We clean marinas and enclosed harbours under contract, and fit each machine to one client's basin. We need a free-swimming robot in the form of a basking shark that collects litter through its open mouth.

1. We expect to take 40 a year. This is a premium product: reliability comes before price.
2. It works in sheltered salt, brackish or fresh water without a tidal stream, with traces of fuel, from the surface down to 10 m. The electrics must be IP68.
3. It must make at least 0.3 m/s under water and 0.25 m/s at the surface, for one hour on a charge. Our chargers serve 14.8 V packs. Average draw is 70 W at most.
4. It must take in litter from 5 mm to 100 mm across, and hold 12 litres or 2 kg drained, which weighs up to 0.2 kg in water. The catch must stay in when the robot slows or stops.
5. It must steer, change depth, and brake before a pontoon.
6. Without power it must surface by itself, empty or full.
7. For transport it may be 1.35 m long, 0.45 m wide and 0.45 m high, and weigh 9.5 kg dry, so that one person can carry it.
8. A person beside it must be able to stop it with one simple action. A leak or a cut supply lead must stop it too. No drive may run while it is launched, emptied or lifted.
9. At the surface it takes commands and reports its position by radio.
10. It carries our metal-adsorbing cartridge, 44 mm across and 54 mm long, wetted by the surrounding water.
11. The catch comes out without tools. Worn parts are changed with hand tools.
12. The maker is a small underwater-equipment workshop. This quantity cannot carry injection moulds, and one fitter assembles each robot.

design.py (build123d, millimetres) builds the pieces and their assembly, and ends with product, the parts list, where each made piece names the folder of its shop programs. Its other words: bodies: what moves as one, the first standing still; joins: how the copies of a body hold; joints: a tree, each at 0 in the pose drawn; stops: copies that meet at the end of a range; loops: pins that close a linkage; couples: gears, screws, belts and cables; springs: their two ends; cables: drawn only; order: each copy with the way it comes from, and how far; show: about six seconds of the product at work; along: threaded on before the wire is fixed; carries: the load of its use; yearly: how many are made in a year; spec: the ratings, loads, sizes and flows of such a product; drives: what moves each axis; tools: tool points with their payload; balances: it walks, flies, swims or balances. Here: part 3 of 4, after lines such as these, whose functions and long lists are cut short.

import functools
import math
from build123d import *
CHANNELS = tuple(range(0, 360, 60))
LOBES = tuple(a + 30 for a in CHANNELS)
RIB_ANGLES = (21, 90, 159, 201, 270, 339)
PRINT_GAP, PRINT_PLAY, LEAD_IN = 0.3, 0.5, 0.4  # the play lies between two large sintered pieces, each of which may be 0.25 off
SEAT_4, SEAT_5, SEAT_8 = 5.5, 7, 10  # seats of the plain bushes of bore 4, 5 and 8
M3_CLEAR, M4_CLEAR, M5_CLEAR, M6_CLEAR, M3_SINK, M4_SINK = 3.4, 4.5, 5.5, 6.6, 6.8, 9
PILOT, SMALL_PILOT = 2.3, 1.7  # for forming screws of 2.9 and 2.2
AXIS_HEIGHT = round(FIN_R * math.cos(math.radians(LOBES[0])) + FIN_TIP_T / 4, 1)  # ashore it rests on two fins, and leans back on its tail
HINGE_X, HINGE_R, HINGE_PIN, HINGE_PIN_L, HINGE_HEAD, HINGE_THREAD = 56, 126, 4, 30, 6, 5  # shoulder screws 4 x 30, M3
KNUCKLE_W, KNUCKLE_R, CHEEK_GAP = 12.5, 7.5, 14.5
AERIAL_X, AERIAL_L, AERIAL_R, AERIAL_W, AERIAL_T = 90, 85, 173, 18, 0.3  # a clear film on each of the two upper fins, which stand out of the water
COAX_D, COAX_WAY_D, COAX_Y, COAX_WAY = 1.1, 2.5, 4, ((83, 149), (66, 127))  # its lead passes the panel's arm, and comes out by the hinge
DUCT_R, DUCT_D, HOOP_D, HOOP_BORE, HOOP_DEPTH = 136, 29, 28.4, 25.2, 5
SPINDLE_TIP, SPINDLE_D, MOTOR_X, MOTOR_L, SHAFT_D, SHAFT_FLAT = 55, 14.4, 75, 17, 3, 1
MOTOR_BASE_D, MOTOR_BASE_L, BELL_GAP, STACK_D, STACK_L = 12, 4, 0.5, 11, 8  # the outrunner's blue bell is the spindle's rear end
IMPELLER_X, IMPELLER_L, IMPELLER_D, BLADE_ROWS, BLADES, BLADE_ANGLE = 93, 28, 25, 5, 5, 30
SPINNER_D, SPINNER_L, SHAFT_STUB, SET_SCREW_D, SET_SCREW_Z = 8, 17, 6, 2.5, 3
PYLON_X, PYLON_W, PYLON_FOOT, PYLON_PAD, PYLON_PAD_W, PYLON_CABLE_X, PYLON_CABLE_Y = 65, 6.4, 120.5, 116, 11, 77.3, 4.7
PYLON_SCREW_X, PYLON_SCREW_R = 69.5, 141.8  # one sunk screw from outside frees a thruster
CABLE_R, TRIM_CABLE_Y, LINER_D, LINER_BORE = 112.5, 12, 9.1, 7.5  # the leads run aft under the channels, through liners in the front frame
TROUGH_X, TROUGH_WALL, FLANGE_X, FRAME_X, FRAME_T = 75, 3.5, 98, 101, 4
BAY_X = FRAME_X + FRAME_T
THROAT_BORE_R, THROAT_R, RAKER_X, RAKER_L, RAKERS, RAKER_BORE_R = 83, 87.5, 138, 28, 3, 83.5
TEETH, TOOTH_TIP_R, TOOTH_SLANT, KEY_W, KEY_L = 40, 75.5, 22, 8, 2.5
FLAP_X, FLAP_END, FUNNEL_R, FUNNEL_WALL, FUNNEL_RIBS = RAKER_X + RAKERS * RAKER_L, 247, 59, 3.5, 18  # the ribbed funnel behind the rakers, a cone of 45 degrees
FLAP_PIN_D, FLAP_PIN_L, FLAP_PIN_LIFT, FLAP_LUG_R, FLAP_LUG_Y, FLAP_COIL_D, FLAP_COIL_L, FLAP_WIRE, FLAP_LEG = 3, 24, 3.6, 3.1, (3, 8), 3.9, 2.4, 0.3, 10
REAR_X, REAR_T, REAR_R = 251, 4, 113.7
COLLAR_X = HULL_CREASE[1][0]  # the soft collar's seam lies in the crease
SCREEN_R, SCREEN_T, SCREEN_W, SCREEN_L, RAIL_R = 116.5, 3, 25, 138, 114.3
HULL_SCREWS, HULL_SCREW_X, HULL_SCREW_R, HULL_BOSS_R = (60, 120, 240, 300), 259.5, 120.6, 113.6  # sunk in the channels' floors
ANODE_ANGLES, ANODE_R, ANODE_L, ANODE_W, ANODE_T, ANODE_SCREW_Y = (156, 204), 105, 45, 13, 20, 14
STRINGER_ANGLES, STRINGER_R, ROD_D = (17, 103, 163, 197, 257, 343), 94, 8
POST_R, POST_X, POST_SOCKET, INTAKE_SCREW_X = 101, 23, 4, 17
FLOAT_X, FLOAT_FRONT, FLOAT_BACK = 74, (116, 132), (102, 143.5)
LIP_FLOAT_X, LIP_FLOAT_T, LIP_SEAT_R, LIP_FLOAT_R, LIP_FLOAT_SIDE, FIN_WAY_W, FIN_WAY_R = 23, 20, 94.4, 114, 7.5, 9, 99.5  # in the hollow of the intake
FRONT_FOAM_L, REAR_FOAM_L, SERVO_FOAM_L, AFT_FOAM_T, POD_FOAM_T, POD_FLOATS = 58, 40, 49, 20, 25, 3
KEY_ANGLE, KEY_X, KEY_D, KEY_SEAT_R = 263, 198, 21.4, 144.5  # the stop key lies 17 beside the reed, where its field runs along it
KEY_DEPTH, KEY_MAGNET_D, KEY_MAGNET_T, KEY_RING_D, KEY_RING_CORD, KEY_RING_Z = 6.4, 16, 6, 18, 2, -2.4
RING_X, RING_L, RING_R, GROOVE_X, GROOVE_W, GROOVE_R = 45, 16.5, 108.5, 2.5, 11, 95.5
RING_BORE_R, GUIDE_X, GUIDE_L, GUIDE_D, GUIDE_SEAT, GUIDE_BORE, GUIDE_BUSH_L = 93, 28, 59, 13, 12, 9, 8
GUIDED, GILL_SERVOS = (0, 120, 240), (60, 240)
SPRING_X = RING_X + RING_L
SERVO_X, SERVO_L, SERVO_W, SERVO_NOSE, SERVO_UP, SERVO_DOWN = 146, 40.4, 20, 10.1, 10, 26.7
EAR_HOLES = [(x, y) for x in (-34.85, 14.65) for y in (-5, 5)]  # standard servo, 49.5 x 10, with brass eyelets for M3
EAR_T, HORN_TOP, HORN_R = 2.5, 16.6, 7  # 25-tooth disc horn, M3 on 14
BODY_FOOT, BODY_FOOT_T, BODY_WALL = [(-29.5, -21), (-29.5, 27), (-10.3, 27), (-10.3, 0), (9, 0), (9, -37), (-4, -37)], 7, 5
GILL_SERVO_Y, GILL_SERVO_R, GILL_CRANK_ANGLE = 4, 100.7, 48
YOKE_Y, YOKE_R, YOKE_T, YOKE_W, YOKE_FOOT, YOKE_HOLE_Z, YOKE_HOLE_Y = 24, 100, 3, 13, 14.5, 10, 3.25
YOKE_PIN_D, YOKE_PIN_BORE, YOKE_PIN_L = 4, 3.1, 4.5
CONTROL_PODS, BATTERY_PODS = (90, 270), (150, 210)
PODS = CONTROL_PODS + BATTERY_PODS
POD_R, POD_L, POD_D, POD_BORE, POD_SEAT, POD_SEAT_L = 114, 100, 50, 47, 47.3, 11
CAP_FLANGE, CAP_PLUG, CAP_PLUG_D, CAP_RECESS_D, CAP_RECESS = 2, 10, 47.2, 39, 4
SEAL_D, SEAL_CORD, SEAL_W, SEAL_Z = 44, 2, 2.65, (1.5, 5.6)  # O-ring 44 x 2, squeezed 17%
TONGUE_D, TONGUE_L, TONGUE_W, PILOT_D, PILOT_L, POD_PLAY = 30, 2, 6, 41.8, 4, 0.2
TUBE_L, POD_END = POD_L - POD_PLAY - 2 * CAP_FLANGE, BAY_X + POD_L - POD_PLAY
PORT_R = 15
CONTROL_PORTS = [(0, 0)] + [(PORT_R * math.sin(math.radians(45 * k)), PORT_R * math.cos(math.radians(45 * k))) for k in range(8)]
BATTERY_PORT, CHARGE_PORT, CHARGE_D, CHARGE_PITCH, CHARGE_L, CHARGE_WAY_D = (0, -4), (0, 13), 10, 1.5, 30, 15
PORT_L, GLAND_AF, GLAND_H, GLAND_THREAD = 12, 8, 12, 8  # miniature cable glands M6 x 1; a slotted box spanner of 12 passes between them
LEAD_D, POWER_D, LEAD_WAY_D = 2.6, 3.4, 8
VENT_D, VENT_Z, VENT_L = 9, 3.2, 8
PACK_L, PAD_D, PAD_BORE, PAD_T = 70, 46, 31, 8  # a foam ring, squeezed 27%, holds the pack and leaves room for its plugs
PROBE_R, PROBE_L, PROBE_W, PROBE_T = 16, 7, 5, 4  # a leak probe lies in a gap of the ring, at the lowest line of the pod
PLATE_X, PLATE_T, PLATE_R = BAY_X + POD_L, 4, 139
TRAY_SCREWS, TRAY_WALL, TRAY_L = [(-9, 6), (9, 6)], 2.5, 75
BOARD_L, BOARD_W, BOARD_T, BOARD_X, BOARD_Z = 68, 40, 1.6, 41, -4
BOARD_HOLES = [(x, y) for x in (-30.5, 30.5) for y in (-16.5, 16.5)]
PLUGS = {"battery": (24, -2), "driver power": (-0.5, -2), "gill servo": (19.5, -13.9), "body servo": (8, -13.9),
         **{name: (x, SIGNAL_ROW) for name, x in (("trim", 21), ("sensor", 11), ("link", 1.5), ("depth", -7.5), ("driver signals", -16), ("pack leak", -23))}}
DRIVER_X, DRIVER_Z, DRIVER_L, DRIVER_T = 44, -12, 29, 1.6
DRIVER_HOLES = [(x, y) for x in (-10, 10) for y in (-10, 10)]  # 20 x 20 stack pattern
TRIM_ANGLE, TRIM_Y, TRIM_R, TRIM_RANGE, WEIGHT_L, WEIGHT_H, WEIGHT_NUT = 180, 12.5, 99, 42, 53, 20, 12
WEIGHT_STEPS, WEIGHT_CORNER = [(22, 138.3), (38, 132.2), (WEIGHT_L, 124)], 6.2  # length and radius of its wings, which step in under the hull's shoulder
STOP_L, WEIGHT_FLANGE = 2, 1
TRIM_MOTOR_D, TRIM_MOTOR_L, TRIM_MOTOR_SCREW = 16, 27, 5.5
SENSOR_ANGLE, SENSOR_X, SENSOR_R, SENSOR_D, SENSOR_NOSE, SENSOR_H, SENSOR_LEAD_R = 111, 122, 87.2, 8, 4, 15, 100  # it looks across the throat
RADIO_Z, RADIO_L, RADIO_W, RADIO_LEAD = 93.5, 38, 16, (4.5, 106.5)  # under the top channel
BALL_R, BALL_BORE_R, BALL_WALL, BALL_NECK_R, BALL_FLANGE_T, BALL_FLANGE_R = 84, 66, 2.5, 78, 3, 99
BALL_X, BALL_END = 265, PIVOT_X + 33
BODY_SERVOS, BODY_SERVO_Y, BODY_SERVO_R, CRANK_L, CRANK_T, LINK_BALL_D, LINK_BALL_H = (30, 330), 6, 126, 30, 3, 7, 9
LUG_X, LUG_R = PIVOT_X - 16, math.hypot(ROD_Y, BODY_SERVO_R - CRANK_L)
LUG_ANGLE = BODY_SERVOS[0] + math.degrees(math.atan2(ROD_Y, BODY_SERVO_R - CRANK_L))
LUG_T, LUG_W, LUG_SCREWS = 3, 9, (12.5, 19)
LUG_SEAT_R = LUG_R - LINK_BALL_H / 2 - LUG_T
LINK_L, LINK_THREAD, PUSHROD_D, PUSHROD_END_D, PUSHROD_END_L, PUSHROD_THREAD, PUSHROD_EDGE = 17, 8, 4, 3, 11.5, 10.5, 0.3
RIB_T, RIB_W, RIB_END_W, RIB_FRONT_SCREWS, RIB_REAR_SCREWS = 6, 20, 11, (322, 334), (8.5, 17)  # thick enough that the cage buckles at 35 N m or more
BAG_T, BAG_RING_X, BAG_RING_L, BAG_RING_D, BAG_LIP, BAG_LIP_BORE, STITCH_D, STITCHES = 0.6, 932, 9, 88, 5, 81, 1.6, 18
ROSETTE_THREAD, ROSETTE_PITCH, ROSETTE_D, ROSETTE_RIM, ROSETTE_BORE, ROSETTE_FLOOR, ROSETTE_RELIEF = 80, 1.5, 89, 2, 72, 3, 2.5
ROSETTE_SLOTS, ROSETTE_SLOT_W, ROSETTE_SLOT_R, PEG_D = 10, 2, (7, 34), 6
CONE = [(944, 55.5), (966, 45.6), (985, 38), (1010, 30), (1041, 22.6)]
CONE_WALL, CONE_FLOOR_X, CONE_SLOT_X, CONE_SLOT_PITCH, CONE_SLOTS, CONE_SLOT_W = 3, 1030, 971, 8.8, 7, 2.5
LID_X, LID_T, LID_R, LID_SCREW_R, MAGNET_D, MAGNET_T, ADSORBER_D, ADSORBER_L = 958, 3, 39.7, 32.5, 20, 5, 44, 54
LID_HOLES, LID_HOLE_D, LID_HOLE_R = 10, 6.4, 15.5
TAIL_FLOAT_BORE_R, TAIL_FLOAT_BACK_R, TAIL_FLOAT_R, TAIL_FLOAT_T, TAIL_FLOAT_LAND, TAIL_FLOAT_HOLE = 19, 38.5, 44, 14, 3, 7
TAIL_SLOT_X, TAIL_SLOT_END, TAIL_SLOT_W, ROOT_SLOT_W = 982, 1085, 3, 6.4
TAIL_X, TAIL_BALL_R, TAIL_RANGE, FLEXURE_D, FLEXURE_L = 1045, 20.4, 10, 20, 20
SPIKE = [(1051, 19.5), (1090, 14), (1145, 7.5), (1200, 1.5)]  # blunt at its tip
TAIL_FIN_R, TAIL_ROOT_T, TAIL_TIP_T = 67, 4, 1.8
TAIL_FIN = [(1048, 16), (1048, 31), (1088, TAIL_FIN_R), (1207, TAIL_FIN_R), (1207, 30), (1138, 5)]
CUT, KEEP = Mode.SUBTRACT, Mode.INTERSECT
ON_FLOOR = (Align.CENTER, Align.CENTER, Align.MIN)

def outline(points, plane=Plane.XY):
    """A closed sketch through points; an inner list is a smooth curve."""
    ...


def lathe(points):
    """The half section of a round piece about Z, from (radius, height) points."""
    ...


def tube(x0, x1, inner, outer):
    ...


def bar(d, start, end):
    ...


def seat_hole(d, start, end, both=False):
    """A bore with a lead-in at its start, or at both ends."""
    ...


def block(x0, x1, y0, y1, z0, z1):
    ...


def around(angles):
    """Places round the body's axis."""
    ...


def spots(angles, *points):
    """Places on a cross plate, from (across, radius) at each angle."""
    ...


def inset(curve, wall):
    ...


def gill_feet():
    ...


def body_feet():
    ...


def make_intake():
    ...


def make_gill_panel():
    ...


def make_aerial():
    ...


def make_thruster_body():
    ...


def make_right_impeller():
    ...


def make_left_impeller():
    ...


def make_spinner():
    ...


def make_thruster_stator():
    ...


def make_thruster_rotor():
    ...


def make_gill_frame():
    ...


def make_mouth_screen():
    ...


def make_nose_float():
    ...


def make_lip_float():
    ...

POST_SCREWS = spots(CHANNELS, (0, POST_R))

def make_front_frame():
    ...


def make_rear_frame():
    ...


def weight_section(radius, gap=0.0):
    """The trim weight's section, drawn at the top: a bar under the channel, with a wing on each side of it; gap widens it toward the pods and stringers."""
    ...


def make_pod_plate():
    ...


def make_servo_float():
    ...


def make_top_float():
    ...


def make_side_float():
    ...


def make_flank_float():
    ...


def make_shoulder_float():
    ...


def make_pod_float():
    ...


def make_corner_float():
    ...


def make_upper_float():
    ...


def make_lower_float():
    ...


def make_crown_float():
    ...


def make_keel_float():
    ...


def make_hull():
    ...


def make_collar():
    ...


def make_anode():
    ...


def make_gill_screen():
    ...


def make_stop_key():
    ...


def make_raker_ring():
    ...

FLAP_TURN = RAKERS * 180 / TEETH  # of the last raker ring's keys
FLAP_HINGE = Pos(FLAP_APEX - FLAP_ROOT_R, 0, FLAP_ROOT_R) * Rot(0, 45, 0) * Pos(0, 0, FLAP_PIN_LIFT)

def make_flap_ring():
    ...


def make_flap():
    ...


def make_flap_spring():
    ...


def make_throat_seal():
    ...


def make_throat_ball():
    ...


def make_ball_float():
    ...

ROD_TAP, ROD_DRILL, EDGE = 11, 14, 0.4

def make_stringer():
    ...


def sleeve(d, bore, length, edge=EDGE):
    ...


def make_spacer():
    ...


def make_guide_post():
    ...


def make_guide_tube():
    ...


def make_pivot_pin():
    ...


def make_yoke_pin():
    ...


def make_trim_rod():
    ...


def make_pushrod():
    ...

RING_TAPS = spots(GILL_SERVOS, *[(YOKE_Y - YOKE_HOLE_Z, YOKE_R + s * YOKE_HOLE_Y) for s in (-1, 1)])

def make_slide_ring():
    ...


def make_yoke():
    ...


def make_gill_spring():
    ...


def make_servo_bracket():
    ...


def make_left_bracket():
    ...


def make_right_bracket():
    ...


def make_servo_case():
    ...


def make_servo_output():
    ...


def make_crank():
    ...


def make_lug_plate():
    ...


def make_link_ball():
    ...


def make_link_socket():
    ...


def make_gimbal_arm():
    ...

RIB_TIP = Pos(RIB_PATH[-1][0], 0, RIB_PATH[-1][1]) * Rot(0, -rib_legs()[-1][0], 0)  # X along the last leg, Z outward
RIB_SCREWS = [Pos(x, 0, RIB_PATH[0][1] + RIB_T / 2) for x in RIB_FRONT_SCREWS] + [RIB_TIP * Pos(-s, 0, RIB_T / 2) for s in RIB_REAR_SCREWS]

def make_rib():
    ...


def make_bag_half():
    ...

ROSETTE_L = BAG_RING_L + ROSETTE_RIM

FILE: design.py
def make_tail_cone():
    seat, mount = LID_X + LID_T, TAIL_X - FLEXURE_L / 2
    with BuildPart() as cone:
        revolve(outline([CONE, (CONE[-1][0], TAIL_BALL_R + 0.6), (CONE_FLOOR_X + 2.5, TAIL_BALL_R + 0.6), (CONE_FLOOR_X + 2.5, FLEXURE_D / 2), (mount, FLEXURE_D / 2), (mount, M6_CLEAR / 2), (CONE_FLOOR_X, M6_CLEAR / 2),
                         [(CONE_FLOOR_X, 22), *inset(CONE[-2:1:-1], CONE_WALL)], (seat, 36), (seat, LID_R + PRINT_GAP), (LID_X - 1, LID_R + PRINT_GAP), (CONE[0][0], 46.5)]), Axis.X)
        with around((0, 180)):
            add(block(seat, seat + 9, -4, 4, LID_SCREW_R - 4, 38))
        with around((30, 150, 210, 330)):
            add(block(seat + MAGNET_T + ADSORBER_L, CONE_FLOOR_X + 1, -1, 1, 9.5, 24.6))  # the cartridge rests on these
        for a, b in zip(RIB_ANGLES, RIB_ANGLES[1:] + (RIB_ANGLES[0] + 360,)):  # arches between the ribs
            with BuildSketch(Plane(Rot((a + b) / 2, 0, 0) * Pos(CONE[0][0], 0, 30))):
                Ellipse(LID_X - CONE[0][0] - 1.5, 46.5 * math.sin(math.radians((b - a) / 2 - 9.5)))
            extrude(amount=30, mode=CUT)
        with around(RIB_ANGLES):
            add(extrude(outline([(-40, -8.2), (0.2, -5.7), (0.2, 5.7), (-40, 8.2)], Plane(RIB_TIP * Pos(0, 0, RIB_T / 2))), RIB_T, both=True, mode=Mode.PRIVATE), mode=CUT)
            for place in RIB_SCREWS[2:]:
                add(place * bar(4, (0, 0, 0), (0, 0, -3 * RIB_T)), mode=CUT)
        with around((90, 270)):  # cross slots let water through the adsorber
            for k in range(CONE_SLOTS):
                x = CONE_SLOT_X + k * CONE_SLOT_PITCH
                add(extrude(outline([(0, 0), (50, 50), (-50, 50)], Plane.YZ.offset(x)), CONE_SLOT_W, dir=(1, 0, 0), mode=Mode.PRIVATE) - tube(x - 1, x + 4, 0, 15), mode=CUT)
        with around((0, 180)):
            add(block(TAIL_SLOT_X, CONE[-1][0], -TAIL_SLOT_W / 2, TAIL_SLOT_W / 2, 21.5, 50), mode=CUT)
            add(bar(PILOT, (seat, 0, LID_SCREW_R), (seat + 9, 0, LID_SCREW_R)), mode=CUT)
    return cone.part


def make_cone_lid():
    seat, rosette = LID_X + LID_T, BAG_RING_X + ROSETTE_L
    barb = rosette - ROSETTE_FLOOR - 0.1
    with BuildPart() as lid:  # holds the magnet and the adsorber, and holds the bag's end
        revolve(outline([(barb - 2.5, 0), (barb - 2.5, PEG_D / 2 - 0.4), (barb - 0.6, PEG_D / 2 + 0.6), (barb, PEG_D / 2), (rosette, PEG_D / 2), (rosette, 5), (LID_X, 6), (LID_X, LID_R), (seat, LID_R),
                         (seat, ADSORBER_D / 2 + 2), (seat + 9, ADSORBER_D / 2 + 2), (seat + 9, ADSORBER_D / 2 + 0.2), (seat, ADSORBER_D / 2 + 0.2), (seat, MAGNET_D / 2 + 1.6), (seat + MAGNET_T, MAGNET_D / 2 + 1.6),
                         (seat + MAGNET_T, MAGNET_D / 2 + 0.1), (seat, MAGNET_D / 2 + 0.1), (seat, 0)]), Axis.X)
        add(block(barb - 3, LID_X - 1, -1, 1, -7, 7), mode=CUT)  # the split peg snaps into the rosette, and pulls out at about 40 N
        with around((0, 180)):
            add(block(barb - 3, barb, -4, 4, 2.4, 4), mode=CUT)
        with BuildSketch(Plane.YZ.offset(LID_X)):
            with PolarLocations(LID_HOLE_R, LID_HOLES):
                Circle(LID_HOLE_D / 2)
            with Locations(*spots((0, 180), (0, LID_SCREW_R))):
                Circle(1.6)
        extrude(amount=LID_T, mode=CUT)
    return lid.part


def make_tail_float():
    with BuildPart() as foam:  # on its long arm it takes half of a full catch's moment
        revolve(lathe([(TAIL_FLOAT_BORE_R, 0), (TAIL_FLOAT_R, 0), (TAIL_FLOAT_R, TAIL_FLOAT_LAND), (TAIL_FLOAT_BACK_R, TAIL_FLOAT_T), (TAIL_FLOAT_BORE_R, TAIL_FLOAT_T)]), Axis.Z)
        with Locations(*spots((0, 180), (0, LID_SCREW_R))):
            Hole(TAIL_FLOAT_HOLE / 2)
    return foam.part


def make_tail_fins():
    mount = TAIL_X + FLEXURE_L / 2
    with BuildPart() as tail:
        with BuildSketch():
            with Locations((TAIL_X, 0)):
                Circle(TAIL_BALL_R)
            add(outline([(TAIL_X - 8, 0), (TAIL_X - 8, 30), (mount, 30), (mount, 0)]), mode=KEEP)
            add(outline([(TAIL_X, 0), (TAIL_X, 19), SPIKE, (SPIKE[-1][0], 0)]))
        revolve(axis=Axis.X)
        with around((0, 180)):  # the cone's slot runs on along the roots of the upright fins
            add(extrude(outline([(TAIL_X - 4, 30), (TAIL_X - 4, 18), (TAIL_SLOT_END, 12), (TAIL_SLOT_END, 30)], Plane.XZ), ROOT_SLOT_W / 2, both=True, mode=Mode.PRIVATE), mode=CUT)
        with BuildPart(mode=Mode.PRIVATE) as fin:
            with BuildSketch(Plane.XZ) as side:
                add(outline(TAIL_FIN))
                fillet(side.vertices().filter_by(lambda v: v.Y > 20), 2.5)
            extrude(amount=TAIL_ROOT_T, both=True)
            extrude(outline([(-TAIL_ROOT_T / 2, 0), (TAIL_ROOT_T / 2, 0), (TAIL_TIP_T / 2, TAIL_FIN_R), (-TAIL_TIP_T / 2, TAIL_FIN_R)], Plane.YZ.offset(TAIL_X)), 200, both=True, mode=KEEP)
        with around(range(0, 360, 90)):
            add(fin.part)
        revolve(outline([(TAIL_X - 9, 0), (TAIL_X - 9, 14.5), (mount, FLEXURE_D / 2 + 1.5), (mount, 3.5), (mount + 20, 3.5), (mount + 20, 0)]), Axis.X, mode=CUT)  # room for the flexure and an insert M6
    return tail.part


def flexure_plate(stud):
    with BuildPart() as plate:
        Cylinder(FLEXURE_D / 2 - 0.3, 2, align=ON_FLOOR)
        if stud:
            add(bar(6, (0, 0, -18), (0, 0, 0)))
        else:
            Cylinder(4.7, 7, align=ON_FLOOR)
            Cylinder(3, 6, align=ON_FLOOR, mode=CUT)
    return plate.part


def make_flexure_rubber():
    with BuildPart() as rubber:
        revolve(lathe([(4.7, 2), (FLEXURE_D / 2, 2), (FLEXURE_D / 2, FLEXURE_L - 2), (0, FLEXURE_L - 2), (0, 7), (4.7, 7)]), Axis.Z)
    return rubber.part


# ================================================================ dry pods
POD_MOUTH = [(POD_SEAT / 2 + 0.45, 0), (POD_SEAT / 2, 1.2), (POD_SEAT / 2, POD_SEAT_L - 0.6), (POD_BORE / 2, POD_SEAT_L)]


def make_pod_tube():
    end = [*POD_MOUTH[::-1], (POD_D / 2, 0)]
    with BuildPart() as pod:
        revolve(lathe(end + [(r, TUBE_L - z) for r, z in end[::-1]]), Axis.Z)
    return pod.part


CAP_L, CAP_HOLE_DEPTH, CAP_LEAD = CAP_FLANGE + CAP_PLUG, 9.5, 0.6


def cap_outside(pilot_d, pilot_l):
    """From the pilot to the plug's end; the flange's outer face is z = 0."""
    grooves = [p for z in SEAL_Z for p in ((CAP_PLUG_D / 2, CAP_FLANGE + z), (SEAL_D / 2, CAP_FLANGE + z), (SEAL_D / 2, CAP_FLANGE + z + SEAL_W), (CAP_PLUG_D / 2, CAP_FLANGE + z + SEAL_W))]
    return [(pilot_d / 2 - EDGE, -pilot_l), (pilot_d / 2, EDGE - pilot_l), (pilot_d / 2, 0), (POD_D / 2, 0), (POD_D / 2, CAP_FLANGE), (CAP_PLUG_D / 2, CAP_FLANGE), *grooves,
            (CAP_PLUG_D / 2, CAP_L - CAP_LEAD), (CAP_PLUG_D / 2 - CAP_LEAD, CAP_L)]


def make_front_cap():
    with BuildPart() as cap:
        revolve(lathe([(0, -TONGUE_L), *cap_outside(TONGUE_D, TONGUE_L), (0, CAP_L)]), Axis.Z)
        with BuildSketch():
            Rectangle(POD_D, POD_D)
            Rectangle(TONGUE_W, POD_D, mode=CUT)
        extrude(amount=-TONGUE_L, mode=CUT)
        with Locations(*[(x, y, CAP_L) for x, y in TRAY_SCREWS]):
            Hole(PILOT / 2, CAP_HOLE_DEPTH)
        with Locations(Pos(0, 0, -TONGUE_L) * Rot(180, 0, 0)):  # M6 for the vent plug; with that out, a screw in it draws the cap
            CounterBoreHole(3, VENT_D / 2, TONGUE_L + VENT_Z)
    return cap.part


CONTROL_TAPS, BATTERY_TAPS = [(p, 6, 1) for p in CONTROL_PORTS], [(BATTERY_PORT, 6, 1), (CHARGE_PORT, CHARGE_D, CHARGE_PITCH)]  # place, thread and pitch


def ported_cap(ports):
    with BuildPart() as cap:
        revolve(lathe([(0, -PILOT_L), *cap_outside(PILOT_D, PILOT_L), (CAP_RECESS_D / 2, CAP_L), (CAP_RECESS_D / 2, CAP_L - CAP_RECESS), (0, CAP_L - CAP_RECESS)]), Axis.Z)
        for place, thread, _ in ports:
            with Locations(place):
                Hole(thread / 2)
    return cap.part


def make_control_cap():
    return ported_cap(CONTROL_TAPS)


def make_battery_cap():
    return ported_cap(BATTERY_TAPS)


def bulkhead(thread, length, across, head):
    """A hexagon fitting that seals on its face; its thread points to -z."""
    with BuildPart() as fitting:
        with BuildSketch():
            RegularPolygon(across / 2, 6, major_radius=False)
        extrude(amount=head / 2)
        Cylinder(across / 2 - 0.4, head, align=ON_FLOOR)
        add(bar(thread, (0, 0, -length), (0, 0, 0)))
    return fitting.part


def gland(lead):
    with BuildPart() as fitting:  # an O-ring seals its face, and its dome nut squeezes a rubber sleeve on the lead
        revolve(lathe([(lead / 2, -GLAND_THREAD), (3, -GLAND_THREAD), (3, 0), (3.6, 0), (3.6, GLAND_H - 1.2), (2.6, GLAND_H), (lead / 2, GLAND_H)]), Axis.Z)
        for foot, high in ((0, 3), (5, 4.5)):
            with BuildSketch(Plane.XY.offset(foot)):
                RegularPolygon(GLAND_AF / 2, 6, major_radius=False)
                Circle(lead / 2, mode=CUT)
            extrude(amount=high)
    return fitting.part


def make_vent_plug():
    with BuildPart() as plug:
        revolve(lathe([(0, -VENT_L), (3, -VENT_L), (3, 0), (VENT_D / 2 - 0.2, 0), (VENT_D / 2 - 0.2, VENT_Z - 0.2), (0, VENT_Z - 0.2)]), Axis.Z)
        with BuildSketch():
            RegularPolygon(1.5, 6, major_radius=False)
        extrude(amount=VENT_Z, mode=CUT)
    return plug.part


def make_radio():
    with BuildPart() as radio:
        add(block(-RADIO_L, 0, -RADIO_W / 2, RADIO_W / 2, 0, RADIO_W))
        fillet(radio.edges().filter_by(Axis.X), 1.5)
    return radio.part


def make_board_tray():
    floor = BOARD_Z - 5
    with BuildPart() as tray:
        add(block(0, TRAY_L, -20, 20, floor, floor + 1.8))
        add(bar(POD_BORE - 0.6, (0, 0, 0), (TRAY_WALL, 0, 0)))
        for x, y in BOARD_HOLES:
            add(bar(5.4, (BOARD_X + x, y, floor - 1.5), (BOARD_X + x, y, BOARD_Z)))
            add(bar(SMALL_PILOT, (BOARD_X + x, y, floor - 1.5), (BOARD_X + x, y, BOARD_Z)), mode=CUT)
        for x, y in DRIVER_HOLES:
            add(bar(5, (DRIVER_X + x, y, DRIVER_Z), (DRIVER_X + x, y, floor + 2.5)))
            add(bar(SMALL_PILOT, (DRIVER_X + x, y, DRIVER_Z), (DRIVER_X + x, y, floor + 2.5)), mode=CUT)
        add(block(62, TRAY_L, -12, 12, floor - 1, floor + 3), mode=CUT)  # the driver's wires pass here
        for y, z in TRAY_SCREWS:
            add(bar(3.2, (0, y, z), (TRAY_WALL, y, z)), mode=CUT)
        add(bar(6, (0, 0, 0), (TRAY_WALL, 0, 0)), mode=CUT)  # air reaches the vent plug
    return tray.part


def make_control_board():
    with BuildPart() as board:
        with BuildSketch():
            RectangleRounded(BOARD_L, BOARD_W, 2)
            with Locations(*BOARD_HOLES):
                Circle(1.35, mode=CUT)
        extrude(amount=BOARD_T)
    return board.part


def make_thruster_driver():
    with BuildPart() as driver:
        with BuildSketch():
            RectangleRounded(DRIVER_L, 26, 2)
            with Locations(*DRIVER_HOLES):
                Circle(1.2, mode=CUT)
        extrude(amount=DRIVER_T)
        Box(27, 13, 4, align=ON_FLOOR)
    return driver.part


def make_battery():
    with BuildPart() as pack:
        with PolarLocations(13, 4):
            Cylinder(9.4, PACK_L, align=ON_FLOOR)
        Box(14, 14, PACK_L, align=ON_FLOOR)
        with Locations((0, 0, 0), (0, 0, PACK_L - 5)):
            Cylinder(POD_BORE / 2 - 0.2, 5, align=ON_FLOOR)
        Hole(2.5)  # air reaches the vent plug
        for x, y in TRAY_SCREWS:  # the cell holder's pegs key it to the cap
            add(bar(PILOT - 0.1, (x, y, -4), (x, y, 1)))
    return pack.part


def make_battery_pad():
    with BuildPart() as pad:  # soft EPDM sponge, drawn at its free thickness
        Cylinder(PAD_D / 2, PAD_T, align=ON_FLOOR)
        Hole(PAD_BORE / 2)
        add(block(-PROBE_W / 2 - 1, PROBE_W / 2 + 1, 0, PAD_D, 0, PAD_T), mode=CUT)
    return pad.part


# ================================================================ trim drive
def make_trim_weight():
    with BuildPart() as weight:
        for length, radius in WEIGHT_STEPS:
            extrude(Pos(0, -TRIM_R) * weight_section(radius), length, dir=(0, 0, 1))
        with Locations((TRIM_Y, 0, WEIGHT_L)):
            CounterBoreHole(3, M6_CLEAR / 2, WEIGHT_L - WEIGHT_NUT)  # M6 nut
        add(seat_hole(SEAT_5, (-TRIM_Y, 0, 0), (-TRIM_Y, 0, WEIGHT_L), both=True), mode=CUT)
    return weight.part


def make_trim_motor():
    with BuildPart() as motor:
        add(bar(TRIM_MOTOR_D, (0, 0, -TRIM_MOTOR_L), (0, 0, 0)))
        Hole(2.03, 8)
        with Locations((0, -TRIM_MOTOR_SCREW), (0, TRIM_MOTOR_SCREW)):
            Hole(1, 5)
    return motor.part


TRIM_THREAD_END = REAR_X - FRAME_X - 0.9


def make_trim_screw():
    with BuildPart() as screw:
        revolve(lathe([(0, -7.9), (2, -7.9), (2, 0.1), (3, 0.1), (3, TRIM_THREAD_END), (1.98, TRIM_THREAD_END), (1.98, TRIM_THREAD_END + 4), (0, TRIM_THREAD_END + 4)]), Axis.Z)
    return screw.part


# ================================================================ standard parts
SOCKET_HEADS = {2: (3.8, 2, 1.5), 3: (5.5, 3, 2.5), 4: (7, 4, 3), 5: (8.5, 5, 4), 6: (10, 6, 5)}
WASHERS = {4: (9, 4.3, 0.8), 5: (10, 5.3, 1), 6: (18, 6.4, 1.6)}  # outside, bore, thickness
FORMING_HEADS = {2.2: (4.2, 1.8), 2.9: (5.5, 2.4)}


def screw(kind, d, length):
    shank = [(0, -length), (d * 0.39, -length), (d / 2, d * 0.12 - length)]
    if kind == "ISO4762":
        across, high, key = SOCKET_HEADS[d]
        head = [(d / 2, 0), (across / 2, 0), (across / 2, high * 0.9), (across * 0.45, high)]
    elif kind == "ISO7380":
        high, key = 0.55 * d, d / 2 + 0.5
        head = [(d / 2, 0), (0.95 * d, 0), (0.95 * d, 0.25), (0.7 * d, high * 0.7), (0.45 * d, high)]
    elif kind == "DIN653":
        high, key = 2.5, 0
        head = [(d / 2, 0), (2 * d - 0.3, 0), (2 * d, 0.3), (2 * d, high - 0.3), (2 * d - 0.3, high)]
    elif kind == "ISO4026":
        high, key = 0, 1.3
        head = [(d / 2, 0)]
    elif kind == "ISO10642":
        high, key = 0, d / 2 + 0.5
        head = [(d / 2, -0.62 * d), (1.12 * d, 0)]
    else:
        (across, high), key = FORMING_HEADS[d], d / 2
        shank = [(0, -length), (d * 0.1, -length), (d / 2, d * 0.8 - length)]
        head = [(d / 2, 0), (across / 2, 0), (across / 2, high * 0.55), (across * 0.33, high)]
    with BuildPart() as piece:
        revolve(lathe([*shank, *head, (0, high)]), Axis.Z)
        if key:
            with BuildSketch(Plane.XY.offset(high)):
                RegularPolygon(key / 2, 6, major_radius=False)
            extrude(amount=-0.4 * d, mode=CUT)
    return piece.part


def make_hinge_screw():
    r, top = HINGE_PIN / 2 - 0.01, HINGE_PIN_L + 3
    with BuildPart() as piece:  # the shoulder's end, which seats on the nut, is z = 0
        revolve(lathe([(0, -HINGE_THREAD), (1.2, -HINGE_THREAD), (1.5, 0.3 - HINGE_THREAD), (1.5, 0), (r, 0), (r, HINGE_PIN_L), (HINGE_HEAD / 2, HINGE_PIN_L), (HINGE_HEAD / 2, top), (0, top)]), Axis.Z)
        with BuildSketch(Plane.XY.offset(top)):
            RegularPolygon(1.25, 6, major_radius=False)
        extrude(amount=-2, mode=CUT)
    return piece.part


def washer(d):
    return sleeve(*WASHERS[d], 0.1)


def nut(d, across, high):
    with BuildPart() as piece:
        with BuildSketch():
            RegularPolygon(across / 2, 6, major_radius=False)
            Circle(d / 2, mode=CUT)
        extrude(amount=high)
    return piece.part


def insert(d, length):
    with BuildPart() as piece:
        revolve(lathe([(d / 2, 0), (d / 2 + 0.5, 0), (d / 2 + 0.5, -length), (d / 2, -length)]), Axis.Z)
    return piece.part


def bush(bore, d, length, flange, t):
    with BuildPart() as piece:
        revolve(lathe([(bore / 2 + 0.02, t), (flange / 2, t), (flange / 2, 0), (d / 2, 0), (d / 2, t - length + 0.5), (d / 2 - 0.3, t - length), (bore / 2 + 0.02, t - length)]), Axis.Z)
    return piece.part


def o_ring(bore, cord):
    with BuildPart() as ring:
        Torus((bore + cord) / 2, cord / 2)
    return ring.part


# ================================================================ places
AFT, FORE = Plane.YZ.location, Plane.YZ.location * Rot(0, 180, 0)  # a piece's Z points aft or forward, its Y outward
INWARD, TO_PLUS_Y, TO_MINUS_Y = Rot(180, 0, 0), Rot(-90, 0, 0), Rot(90, 0, 0)


def at(angle=0, x=0, y=0, radius=0):
    return Pos(0, 0, AXIS_HEIGHT) * Rot(angle, 0, 0) * Pos(x, y, radius)


def on_plate(x, places, way=Location()):
    return [at(0, x) * AFT * p * way for p in places]


def point(place):
    return [round(v, 3) for v in place.position]


def heading(place, way=(0, 0, 1)):
    return [round(v, 5) for v in (place * Pos(*way)).position - place.position]


GILL_SERVO_AT = [at(a, SERVO_X, GILL_SERVO_Y, GILL_SERVO_R) * TO_PLUS_Y for a in GILL_SERVOS]
BODY_SERVO_AT = [at(a, SERVO_X, s * BODY_SERVO_Y, BODY_SERVO_R) * Rot(90 * s, 0, 0) for a, s in zip(BODY_SERVOS, (1, -1))]
SERVO_AT = GILL_SERVO_AT + BODY_SERVO_AT
HORN_AT = [p * Rot(0, 0, -90 - GILL_CRANK_ANGLE) for p in GILL_SERVO_AT] + [p * Rot(0, 0, -90 * s) for p, s in zip(BODY_SERVO_AT, (1, -1))]
YOKE_AT = [at(a, RING_X + RING_L, YOKE_Y, YOKE_R) * TO_MINUS_Y for a in GILL_SERVOS]
CRANK_BALL_AT = [p * Pos(CRANK_L, 0, HORN_TOP + CRANK_T + LINK_BALL_H / 2) for p in HORN_AT[2:]]
LUG_BALL_AT = [at(s * LUG_ANGLE, LUG_X, 0, LUG_R) for s in (1, -1)]
SET_SCREW_AT = [at(a, IMPELLER_X + IMPELLER_L, 0, DUCT_R) * AFT * Pos(SPINNER_D / 2, 0, SET_SCREW_Z) * Rot(0, 90, 0) for a in CHANNELS]
SOCKET_AT = [p * Rot(0, 0, turn) for p, turn in zip(CRANK_BALL_AT + LUG_BALL_AT, (90, -90, 180, 180))]
FRONT_CAP_AT = [at(a, BAY_X, 0, POD_R) * AFT for a in PODS]
REAR_CAP_AT = [at(a, POD_END, 0, POD_R) * FORE for a in PODS]
TRAY_AT = [at(a, BAY_X + CAP_L, 0, POD_R) for a in CONTROL_PODS]
TRIM_AT, TRIM_ROD_AT = (at(TRIM_ANGLE, FRAME_X, s * TRIM_Y, TRIM_R) * AFT for s in (1, -1))
KEY_AT = at(KEY_ANGLE, KEY_X, 0, KEY_SEAT_R)
SENSOR_AT = at(SENSOR_ANGLE, SENSOR_X, 0, SENSOR_R)
HINGE_AT = [at(a, HINGE_X, -HINGE_PIN_L / 2, HINGE_R) * TO_PLUS_Y for a in LOBES]
LUG_AT = [at(s * LUG_ANGLE, LUG_X, 0, LUG_SEAT_R) for s in (1, -1)]
LUG_SCREW_AT = [p * Pos(x, 0, 0) for p in LUG_AT for x in LUG_SCREWS]
ANODE_AT = [at(a, REAR_X + REAR_T, 0, ANODE_R) * AFT for a in ANODE_ANGLES]
PYLON_SCREW_AT = [at(a, PYLON_SCREW_X, 0, PYLON_SCREW_R) for a in CHANNELS]
FLAP_AT = [at(a) * FLAP_HINGE for a in CHANNELS]
PAD_AT = [at(a, BAY_X + CAP_L + PACK_L, 0, POD_R) * AFT * Rot(0, 0, 180 - a) for a in BATTERY_PODS]  # Y points down
AERIAL_LOBES = LOBES[::5]
PORT_X = POD_END + PILOT_L

# channel and side (-1: turned over) of the floats that lie on the pod plate, and of those beside the gill servos
SIDE_FLOATS = [(120, 1), (240, -1)]
CORNER_FLOATS = [(a, side) for a in GILL_SERVOS for side in (1, -1)]


def layer(angle, side, end, length):
    """The place of a float whose rear face lies at a station."""
    return at(angle, end - length) * AFT if side > 0 else at(angle, end) * FORE


def port(pod, place):
    return at(pod, PORT_X, place[0], POD_R + place[1]) * AFT


# ================================================================ cables
LANE_R, GLAND_FOOT = 112.4, PORT_X - PORT_L
LEFT, RIGHT = CONTROL_PODS
SERVO_LEAD_X, SERVO_LEAD_Z = SERVO_X + SERVO_NOSE, 4 - SERVO_DOWN


def thruster_end(a):
    return a, [(0, CABLE_R, BAY_X + 5), (0, CABLE_R, FLANGE_X - 1), (PYLON_CABLE_Y, CABLE_R, PYLON_CABLE_X), (PYLON_CABLE_Y, DUCT_R - math.sqrt(MOTOR_BASE_D**2 / 4 - PYLON_CABLE_Y**2), PYLON_CABLE_X)]


def gill_servo_end(a):
    return a, [(GILL_SERVO_Y + SERVO_LEAD_Z, GILL_SERVO_R, SERVO_LEAD_X)]


def body_servo_end(a, side):
    return a, [(side * (BODY_SERVO_Y - SERVO_LEAD_Z), BODY_SERVO_R, SERVO_LEAD_X)]


def battery_end(a):
    return a, [(BATTERY_PORT[0], POD_R + BATTERY_PORT[1], GLAND_FOOT)]


# pod, port, plug, station of the lane round the throat, far end (angle, then across, radius and station of each corner)
HARNESS = [
    (LEFT, 3, "gill servo", 232.5, gill_servo_end(GILL_SERVOS[0])),
    (LEFT, 4, "thruster", 235.5, thruster_end(60)),
    (LEFT, 2, "body servo", 238, body_servo_end(BODY_SERVOS[0], 1)),
    (LEFT, 1, "link", 240.5, (RIGHT - 360, [(0, POD_R + PORT_R, GLAND_FOOT)])),
    (LEFT, 5, "thruster", 244, thruster_end(0)),
    (LEFT, 7, "sensor", 232.5, (SENSOR_ANGLE, [(0, SENSOR_LEAD_R, SENSOR_X + 4.6)])),
    (LEFT, 6, "thruster", 235.5, thruster_end(120)),
    (LEFT, 8, "battery", 239, battery_end(BATTERY_PODS[0])),
    (RIGHT, 7, "sensor", 238, (360, [(*RADIO_LEAD, PLATE_X)])),
    (RIGHT, 6, "thruster", 232.5, thruster_end(300)),
    (RIGHT, 8, "body servo", 235.5, body_servo_end(BODY_SERVOS[1], -1)),
    (RIGHT, 3, "gill servo", 232.5, gill_servo_end(GILL_SERVOS[1])),
    (RIGHT, 4, "thruster", 235.5, thruster_end(240)),
    (RIGHT, 2, "battery", 239, battery_end(BATTERY_PODS[1])),
    (RIGHT, 5, "thruster", 246.7, thruster_end(180)),
    (RIGHT, 0, "trim", 249.4, (TRIM_ANGLE, [(TRIM_CABLE_Y, CABLE_R, BAY_X + 5), (TRIM_CABLE_Y, CABLE_R, FLANGE_X - 3), (TRIM_CABLE_Y, TRIM_R + TRIM_MOTOR_D / 2, FLOAT_X + 6)])),
]
CORES = [row[:3] for row in HARNESS] + [(RIGHT, 1, "link"), (LEFT, 0, "depth")]
LEAK_CORES = [(pod, n, "pack leak") for pod, n, plug in CORES if plug == "battery"]  # the third core of a pack's lead
DEPTH_PORT = (LEFT, CONTROL_PORTS[0])
LEAD_PORTS = [(pod, CONTROL_PORTS[n]) for pod, n, plug in CORES if plug not in ("battery", "depth")]
POWER_PORTS = [(pod, CONTROL_PORTS[n]) for pod, n, plug in CORES if plug == "battery"] + [(a, BATTERY_PORT) for a in BATTERY_PODS]


def cable(corners, d, finish="black rubber", bodies=()):
    """A cable along straight runs, with bends of over three diameters' radius; it lies in the head, but for the bodies of its first corners."""
    ways = [(b - a).normalized() for a, b in zip(corners, corners[1:])]
    bodies = [*bodies, *["head"] * len(corners)]
    stops = [(bodies[0], corners[0], ways[0])]
    for body, corner, before, after in zip(bodies[1:], corners[1:], ways, ways[1:]):
        half, radius = math.radians(before.get_angle(after)) / 2, 3.15 * d
        if half < 0.3:
            stops.append((body, corner, (before + after).normalized()))
        else:
            middle = corner + (after - before).normalized() * radius * (1 / math.cos(half) - 1)
            stops += [(body, corner - before * radius * math.tan(half), before), (body, middle, (before + after).normalized()), (body, corner + after * radius * math.tan(half), after)]
    stops.append(("head", corners[-1], ways[-1]))
    return {"d": d, "finish": finish, "through": [[body, [round(v, 2) for v in p], [round(v, 3) for v in w]] for body, p, w in stops]}

def aerial_lead(lobe):
    """Down the fin and through the panel's arm; a bow behind the hinge gives 5 of slack; then round to the top channel, and under it to the radio."""
    side, bow, end = math.copysign(1, lobe - 180), FLOAT_X - 3.5, PLATE_X - RADIO_L + 4
    on_panel = [at(lobe, AERIAL_X + 2, 3.2, AERIAL_R), *[at(lobe, x, COAX_Y, r) for x, r in COAX_WAY]]
    in_head = [at(lobe, bow - 4, COAX_Y, 121), *[at(lobe + side * a, bow, 0, r) for a, r in ((4, 115), (14, CABLE_R))], *[at(0, x, side * y, r) for x, y, r in
               ((bow, 10, CABLE_R), (FLANGE_X - 10, 8, CABLE_R), (FLANGE_X - 1, 2.4, CABLE_R + 0.7), (BAY_X + 5, 2.4, CABLE_R + 0.7), (end, 2.4, CABLE_R + 0.7), (end, 2.4, RADIO_Z + RADIO_W))]]
    return cable([p.position for p in on_panel + in_head], COAX_D, "light grey plastic", [f"panel {LOBES.index(lobe) + 1}"] * len(on_panel))


def harness_cable(pod, number, plug, lane, end):
    (y, u), (goal, corners), d = CONTROL_PORTS[number], end, POWER_D if plug == "battery" else LEAD_D
    last = goal - math.degrees(math.atan2(*corners[0][:2]))
    way = math.copysign(1, last - pod)
    clear = 19 if math.hypot(*corners[0][:2]) > 120 or corners[0][2] > PLATE_X - 10 else 11
    span = abs(last - pod) - 19 - clear
    steps = max(round(span / 12), 1)
    lane_angles = [pod + way * (19 + span * k / steps) for k in range(steps + 1)] if span > 5 else [pod + way * 19] * (span > -2)
    places = [at(pod, GLAND_FOOT, y, POD_R + u), at(pod, lane, y, POD_R + u), *[at(a, lane, 0, LANE_R) for a in lane_angles], at(goal, lane, *corners[0][:2]), *[at(goal, x, v, r) for v, r, x in corners]]
    return cable([p.position for p in places], d)


CORE_SIZES = {"battery": (2, 1.3), "pack": (2, 1.3), "driver power": (2, 1.3), "thruster": (3, 1), "gill servo": (3, 1), "body servo": (3, 1), "pack leak": (1, 1)}


def pod_cores(pod, corners, plug):
    """Cores side by side in a pod, along the tray's axes; they drop into their plug from above."""
    count, d = CORE_SIZES.get(plug, (2, 1))
    cores = []
    for k, colour in zip(range(count), ("black", "red", "yellow")):
        aside = d * (k - (count - 1) / 2)
        run = [(x, y + aside, z) for x, y, z in corners]
        if plug in PLUGS:
            x, y = PLUGS[plug]
            inboard = abs(y) < 10  # the power plugs are taller, and their pins lie across the board
            x, y = (x, y + 3 * aside) if inboard else (x + 2 * aside, y)
            run += [(BOARD_X + x, y, 17 if inboard else 11), (BOARD_X + x, y, BOARD_Z + BOARD_T)]
        cores.append(cable([(at(pod, BAY_X + CAP_L, 0, POD_R) * Pos(p)).position for p in run], d, f"{colour} plastic"))
    return cores


PORT_END, DRIVER_END, DRIVER_PADS = PORT_X - PORT_L - BAY_X - CAP_L, DRIVER_X + DRIVER_L / 2, DRIVER_Z - DRIVER_T / 2


def port_cores(pod, number, plug):
    y, u = CONTROL_PORTS[number]
    if plug == "thruster":
        return pod_cores(pod, [(PORT_END, y, u), (TRAY_L - 2, y, u), (DRIVER_END + 5, 0.7 * y, DRIVER_PADS), (DRIVER_END, 0.7 * y, DRIVER_PADS)], plug)
    return pod_cores(pod, [(PORT_END, y, u), (TRAY_L + 1, y, u)], plug)


def pack_cores(pod, place):
    return pod_cores(pod, [(PORT_END, *place), (PACK_L, *place)], "pack")


def probe_cores(pod):
    down = math.radians(180 - pod)
    return pod_cores(pod, [(PORT_END, *BATTERY_PORT), (PACK_L + PROBE_T / 2, -PROBE_R * math.sin(down), PROBE_R * math.cos(down))], "probe")


def driver_cores(pod, y, plug):
    return pod_cores(pod, [(DRIVER_END, y, DRIVER_PADS), (TRAY_L + 3, y, DRIVER_PADS), (TRAY_L + 3, y, 14)], plug)


if __name__ == "__main__":
    panel, body, stator, rotor, spinner = make_gill_panel(), make_thruster_body(), make_thruster_stator(), make_thruster_rotor(), make_spinner()
    right, left, nose, gill_screen, raker = make_right_impeller(), make_left_impeller(), make_nose_float(), make_gill_screen(), make_raker_ring()
    stringer, spacer, post, spring, yoke, yoke_pin = make_stringer(), make_spacer(), make_guide_post(), make_gill_spring(), make_yoke(), make_yoke_pin()
    bracket, case, output, crank, pushrod, ball, socket = make_servo_bracket(), make_servo_case(), make_servo_output(), make_crank(), make_pushrod(), make_link_ball(), make_link_socket()
    pod, front_cap, control_cap, battery_cap, seal = make_pod_tube(), make_front_cap(), make_control_cap(), make_battery_cap(), o_ring(SEAL_D, SEAL_CORD)
    tray, board, driver, battery = make_board_tray(), make_control_board(), make_thruster_driver(), make_battery()
    side, corner, lower_float, keel_float, pod_float, lip_float = make_side_float(), make_corner_float(), make_lower_float(), make_keel_float(), make_pod_float(), make_lip_float()
    aerial, anode, flap, flap_spring, flap_pin = make_aerial(), make_anode(), make_flap(), make_flap_spring(), sleeve(FLAP_PIN_D, 0, FLAP_PIN_L, 0.3)
    arm, lug, rib, bag, guide = make_gimbal_arm(), make_lug_plate(), make_rib(), make_bag_half(), make_guide_tube()
    lead_gland, power_gland, vent, pad = gland(LEAD_D), gland(POWER_D), make_vent_plug(), make_battery_pad()
    charge_socket, probe = bulkhead(CHARGE_D, PORT_L, 13, CHARGE_L), block(-PROBE_W / 2, PROBE_W / 2, 0, PROBE_L, 0, PROBE_T)
    bush_4, bush_5, bush_8 = bush(4, SEAT_4, 4, 9.5, 0.75), bush(5, SEAT_5, 5, 11, WEIGHT_FLANGE), sleeve(SEAT_8, ROD_D + 0.04, GUIDE_BUSH_L, 0.3)
    hinge_screw, pivot_pin, insert_3, insert_4 = make_hinge_screw(), make_pivot_pin(), insert(3, 4), insert(4, 6)
    m2x8, m3x6, m4x10, m4x16, m4x25, m5x16, m5x60 = (screw("ISO4762", *s) for s in ((2, 8), (3, 6), (4, 10), (4, 16), (4, 25), (5, 16), (5, 60)))
    sunk_3x10, sunk_3x25, sunk_4x12, sunk_4x16 = (screw("ISO10642", *s) for s in ((3, 10), (3, 25), (4, 12), (4, 16)))
    form_6, form_10, form_13 = (screw("TAPPING", *s) for s in ((2.2, 6.5), (2.9, 9.5), (2.9, 13)))
    assembly = Compound(children=[
        at() * make_gill_frame(),  # Gill frame-1
        at(0, FRAME_X) * AFT * make_front_frame(),  # Front frame-1
        at() * make_hull(),  # Hull-1
        at(0, COLLAR_X) * AFT * make_collar(),  # Collar-1
        at() * make_intake(),  # Intake-1
        *[at(a, LIP_FLOAT_X) * AFT * lip_float for a in LOBES],  # Lip float
        *[at(a) * panel for a in LOBES],  # Gill panel
        *[at(a) * aerial for a in AERIAL_LOBES],  # Aerial
        *[at(a, HINGE_X, s * KNUCKLE_W / 2, HINGE_R) * Rot(-90 * s, 0, 0) * bush_4 for a in LOBES for s in (1, -1)],  # Hinge bush
        *[p * hinge_screw for p in HINGE_AT],  # Hinge screw
        *[p * INWARD * nut(3, 5.5, 2.4) for p in HINGE_AT],  # Hinge nut
        at() * make_mouth_screen(),  # Mouth screen-1
        *[at(a) * body for a in CHANNELS],  # Thruster body
        *[at(a, MOTOR_X, 0, DUCT_R) * AFT * stator for a in CHANNELS],  # Thruster stator
        *[at(a, MOTOR_X, 0, DUCT_R) * AFT * rotor for a in CHANNELS],  # Thruster rotor
        *[at(a, IMPELLER_X, 0, DUCT_R) * AFT * right for a in CHANNELS[::2]],  # Right impeller
        *[at(a, IMPELLER_X, 0, DUCT_R) * AFT * left for a in CHANNELS[1::2]],  # Left impeller
        *[at(a, IMPELLER_X + IMPELLER_L, 0, DUCT_R) * AFT * spinner for a in CHANNELS],  # Spinner
        *[p * screw("ISO4026", SET_SCREW_D, 3) for p in SET_SCREW_AT],  # Set screw
        *[at(a, PYLON_SCREW_X, 0, PYLON_FOOT) * insert_3 for a in CHANNELS],  # Pylon insert
        *[p * sunk_3x25 for p in PYLON_SCREW_AT],  # Pylon screw
        *[at(a, FLANGE_X) * FORE * nose for a in LOBES],  # Nose float
        *[at(a, BAY_X, 0, SCREEN_R) * gill_screen for a in CHANNELS],  # Gill screen
        *[at(a, HULL_SCREW_X, 0, HULL_BOSS_R) * insert_4 for a in HULL_SCREWS],  # Hull insert
        *[at(a, HULL_SCREW_X, 0, HULL_SCREW_R) * sunk_4x16 for a in HULL_SCREWS],  # Hull screw
        KEY_AT * make_stop_key(),  # Stop key-1
        KEY_AT * Pos(0, 0, -KEY_DEPTH) * sleeve(KEY_MAGNET_D, 0, KEY_MAGNET_T, 0.2),  # Key magnet-1
        KEY_AT * Pos(0, 0, KEY_RING_Z) * o_ring(KEY_RING_D, KEY_RING_CORD),  # Key O-ring-1
        *[at(a, BAY_X, 0, STRINGER_R) * AFT * stringer for a in STRINGER_ANGLES],  # Stringer
        *[at(a, FLANGE_X, 0, STRINGER_R) * FORE * washer(5) for a in STRINGER_ANGLES],  # Front washer
        *[at(a, FLANGE_X - WASHERS[5][2], 0, STRINGER_R) * FORE * m5x16 for a in STRINGER_ANGLES],  # Front screw
        *[at(k * 180 / TEETH, RAKER_X + k * RAKER_L) * raker for k in range(RAKERS)],  # Raker ring
        at() * make_flap_ring(),  # Flap ring-1
        *[at(a) * flap for a in CHANNELS],  # Flap
        *[p * flap_spring for p in FLAP_AT],  # Flap spring
        *[p * Pos(0, -FLAP_PIN_L / 2, 0) * TO_PLUS_Y * flap_pin for p in FLAP_AT],  # Flap pin
        at(FLAP_TURN, FLAP_END) * AFT * make_throat_seal(),  # Throat seal-1
        at(0, PLATE_X) * AFT * make_pod_plate(),  # Pod plate-1
        *[at(a, PLATE_X, 0, STRINGER_R) * AFT * spacer for a in STRINGER_ANGLES],  # Spacer
        at(0, REAR_X) * AFT * make_rear_frame(),  # Rear frame-1
        *[p * anode for p in ANODE_AT],  # Anode
        *[p * Pos(s * ANODE_SCREW_Y, 0, ANODE_T) * m4x25 for p in ANODE_AT for s in (-1, 1)],  # Anode screw
        at() * make_throat_ball(),  # Throat ball-1
        at(0, BALL_X) * AFT * make_ball_float(),  # Ball float-1
        *[at(a, REAR_X + REAR_T + BALL_FLANGE_T, 0, STRINGER_R) * AFT * washer(5) for a in STRINGER_ANGLES],  # Rear washer
        *[at(a, REAR_X + REAR_T + BALL_FLANGE_T + WASHERS[5][2], 0, STRINGER_R) * AFT * m5x60 for a in STRINGER_ANGLES],  # Rear screw
        layer(0, 1, PLATE_X - REAR_FOAM_L, SERVO_FOAM_L) * make_servo_float(),  # Servo float-1
        layer(0, 1, PLATE_X, REAR_FOAM_L) * make_top_float(),  # Top float-1
        at(0, PLATE_X, 0, RADIO_Z) * make_radio(),  # Radio-1
        *[layer(*row, PLATE_X, REAR_FOAM_L) * side for row in SIDE_FLOATS],  # Side float
        layer(120, 1, PLATE_X - REAR_FOAM_L, FRONT_FOAM_L) * make_flank_float(),  # Flank float-1
        layer(300, -1, PLATE_X - REAR_FOAM_L, FRONT_FOAM_L) * make_shoulder_float(),  # Shoulder float-1
        *[layer(*row, PLATE_X - REAR_FOAM_L, FRONT_FOAM_L) * corner for row in CORNER_FLOATS],  # Corner float
        at(0, PLATE_X + PLATE_T) * AFT * make_upper_float(),  # Upper float-1
        at(0, PLATE_X + PLATE_T + AFT_FOAM_T) * AFT * make_crown_float(),  # Crown float-1
        *[layer(0, s, PLATE_X + PLATE_T + AFT_FOAM_T, AFT_FOAM_T) * lower_float for s in (1, -1)],  # Lower float
        *[layer(0, s, PLATE_X + PLATE_T + 2 * AFT_FOAM_T, AFT_FOAM_T) * keel_float for s in (1, -1)],  # Keel float
        *[at(a, POST_X, 0, POST_R) * AFT * post for a in CHANNELS],  # Guide post
        *[p * sunk_4x12 for p in on_plate(BAY_X, POST_SCREWS)],  # Post screw
        *[at(a, INTAKE_SCREW_X, 0, POST_R) * FORE * m4x16 for a in CHANNELS],  # Intake screw
        at(0, RING_X) * AFT * make_slide_ring(),  # Slide ring-1
        *[at(a, GUIDE_X, 0, POST_R) * AFT * guide for a in GUIDED],  # Guide tube
        *[at(a, x, 0, POST_R) * AFT * bush_8 for x in (GUIDE_X, GUIDE_X + GUIDE_L - GUIDE_BUSH_L) for a in GUIDED],  # Ring bush
        *[at(a, SPRING_X, 0, POST_R) * AFT * spring for a in GUIDED],  # Gill spring
        *[p * yoke for p in YOKE_AT],  # Yoke
        *[p * m3x6 for p in on_plate(RING_X + RING_L + YOKE_T, RING_TAPS)],  # Yoke screw
        *[p * Pos(HORN_R, 0, HORN_TOP) * yoke_pin for p in HORN_AT[:2]],  # Yoke pin
        *[p * Pos(HORN_R, 0, HORN_TOP + YOKE_PIN_L) * screw("ISO7380", 3, 8) for p in HORN_AT[:2]],  # Pin screw
        *[p * bracket for p in GILL_SERVO_AT],  # Servo bracket
        BODY_SERVO_AT[0] * make_left_bracket(),  # Left bracket-1
        BODY_SERVO_AT[1] * make_right_bracket(),  # Right bracket-1
        *[p * form_13 for p in on_plate(FRAME_X, gill_feet(), INWARD)],  # Frame screw
        *[p * washer(4) for p in on_plate(BAY_X + BODY_FOOT_T, body_feet())],  # Foot washer
        *[p * screw("ISO7380", 4, 12) for p in on_plate(BAY_X + BODY_FOOT_T + WASHERS[4][2], body_feet())],  # Foot screw
        *[p * case for p in SERVO_AT],  # Servo case
        *[p * output for p in HORN_AT],  # Servo output
        *[p * Pos(x, y, EAR_T) * form_10 for p in SERVO_AT for x, y in EAR_HOLES],  # Servo screw
        *[p * Pos(0, 0, HORN_TOP) * crank for p in HORN_AT[2:]],  # Crank
        *[p * Pos(x, 0, HORN_TOP + CRANK_T) * m3x6 for p in HORN_AT[2:] for x in (-HORN_R, HORN_R)],  # Crank screw
        *[p * ball for p in CRANK_BALL_AT + LUG_BALL_AT],  # Link ball
        *[p * socket for p in SOCKET_AT],  # Link socket
        *[p * Pos(LINK_L, 0, 0) * AFT * nut(3, 5.5, 1.5) for p in SOCKET_AT],  # Link nut
        *[p * Pos(0, 0, LINK_BALL_H / 2) * screw("ISO7380", 3, 12) for p in CRANK_BALL_AT + LUG_BALL_AT],  # Link screw
        *[p * lug for p in LUG_AT],  # Lug plate
        *[p * Pos(0, 0, LUG_T) * screw("ISO7380", 3, 8) for p in LUG_SCREW_AT],  # Lug screw
        *[p * insert_3 for p in LUG_SCREW_AT],  # Lug insert
        *[p * Pos(LINK_THREAD - LINK_L, 0, 0) * FORE * pushrod for p in LUG_BALL_AT],  # Pushrod
        *[at(a, BAY_X + CAP_FLANGE, 0, POD_R) * AFT * pod for a in PODS],  # Pod tube
        *[at(a, BAY_X + CAP_FLANGE + k * POD_FOAM_T) * AFT * pod_float for a in PODS for k in range(POD_FLOATS)],  # Pod float
        *[p * front_cap for p in FRONT_CAP_AT],  # Front cap
        *[p * control_cap for p in REAR_CAP_AT[:2]],  # Control cap
        *[p * battery_cap for p in REAR_CAP_AT[2:]],  # Battery cap
        *[p * Pos(0, 0, CAP_FLANGE + z + SEAL_W / 2) * seal for p in FRONT_CAP_AT + REAR_CAP_AT for z in SEAL_Z],  # Cap seal
        *[port(a, p) * lead_gland for a, p in LEAD_PORTS],  # Lead gland
        *[port(a, p) * power_gland for a, p in POWER_PORTS],  # Power gland
        *[port(a, CHARGE_PORT) * charge_socket for a in BATTERY_PODS],  # Charge socket
        *[p * Pos(0, 0, VENT_Z) * INWARD * vent for p in FRONT_CAP_AT],  # Vent plug
        port(*DEPTH_PORT) * bulkhead(6, PORT_L, 8, 7),  # Depth sensor-1
        *[p * tray for p in TRAY_AT],  # Board tray
        *[p * Pos(TRAY_WALL, y, z) * AFT * form_10 for p in TRAY_AT for y, z in TRAY_SCREWS],  # Tray screw
        *[p * Pos(BOARD_X, 0, BOARD_Z) * board for p in TRAY_AT],  # Control board
        *[p * Pos(BOARD_X + x, y, BOARD_Z + BOARD_T) * form_6 for p in TRAY_AT for x, y in BOARD_HOLES],  # Board screw
        *[p * Pos(DRIVER_X, 0, DRIVER_Z) * INWARD * driver for p in TRAY_AT],  # Thruster driver
        *[p * Pos(DRIVER_X + x, y, DRIVER_Z - DRIVER_T) * INWARD * form_6 for p in TRAY_AT for x, y in DRIVER_HOLES],  # Driver screw
        *[p * Pos(0, 0, CAP_L) * battery for p in FRONT_CAP_AT[2:]],  # Battery
        *[p * pad for p in PAD_AT],  # Battery pad
        *[p * Pos(0, PROBE_R, 0) * probe for p in PAD_AT],  # Leak probe
        SENSOR_AT * bulkhead(SENSOR_D, SENSOR_NOSE, 10, SENSOR_H),  # Turbidity sensor-1
        TRIM_AT * make_trim_motor(),  # Trim motor-1
        TRIM_AT * make_trim_screw(),  # Trim screw-1
        *[TRIM_AT * Pos(0, s * TRIM_MOTOR_SCREW, FRAME_T) * m2x8 for s in (-1, 1)],  # Motor screw
        at(TRIM_ANGLE, REAR_X, TRIM_Y, TRIM_R) * FORE * bush_4,  # Screw bush-1
        TRIM_ROD_AT * make_trim_rod(),  # Trim rod-1
        at(TRIM_ANGLE, BAY_X, -TRIM_Y, TRIM_R) * AFT * sleeve(8, 5.1, STOP_L, 0.2),  # Stop sleeve-1
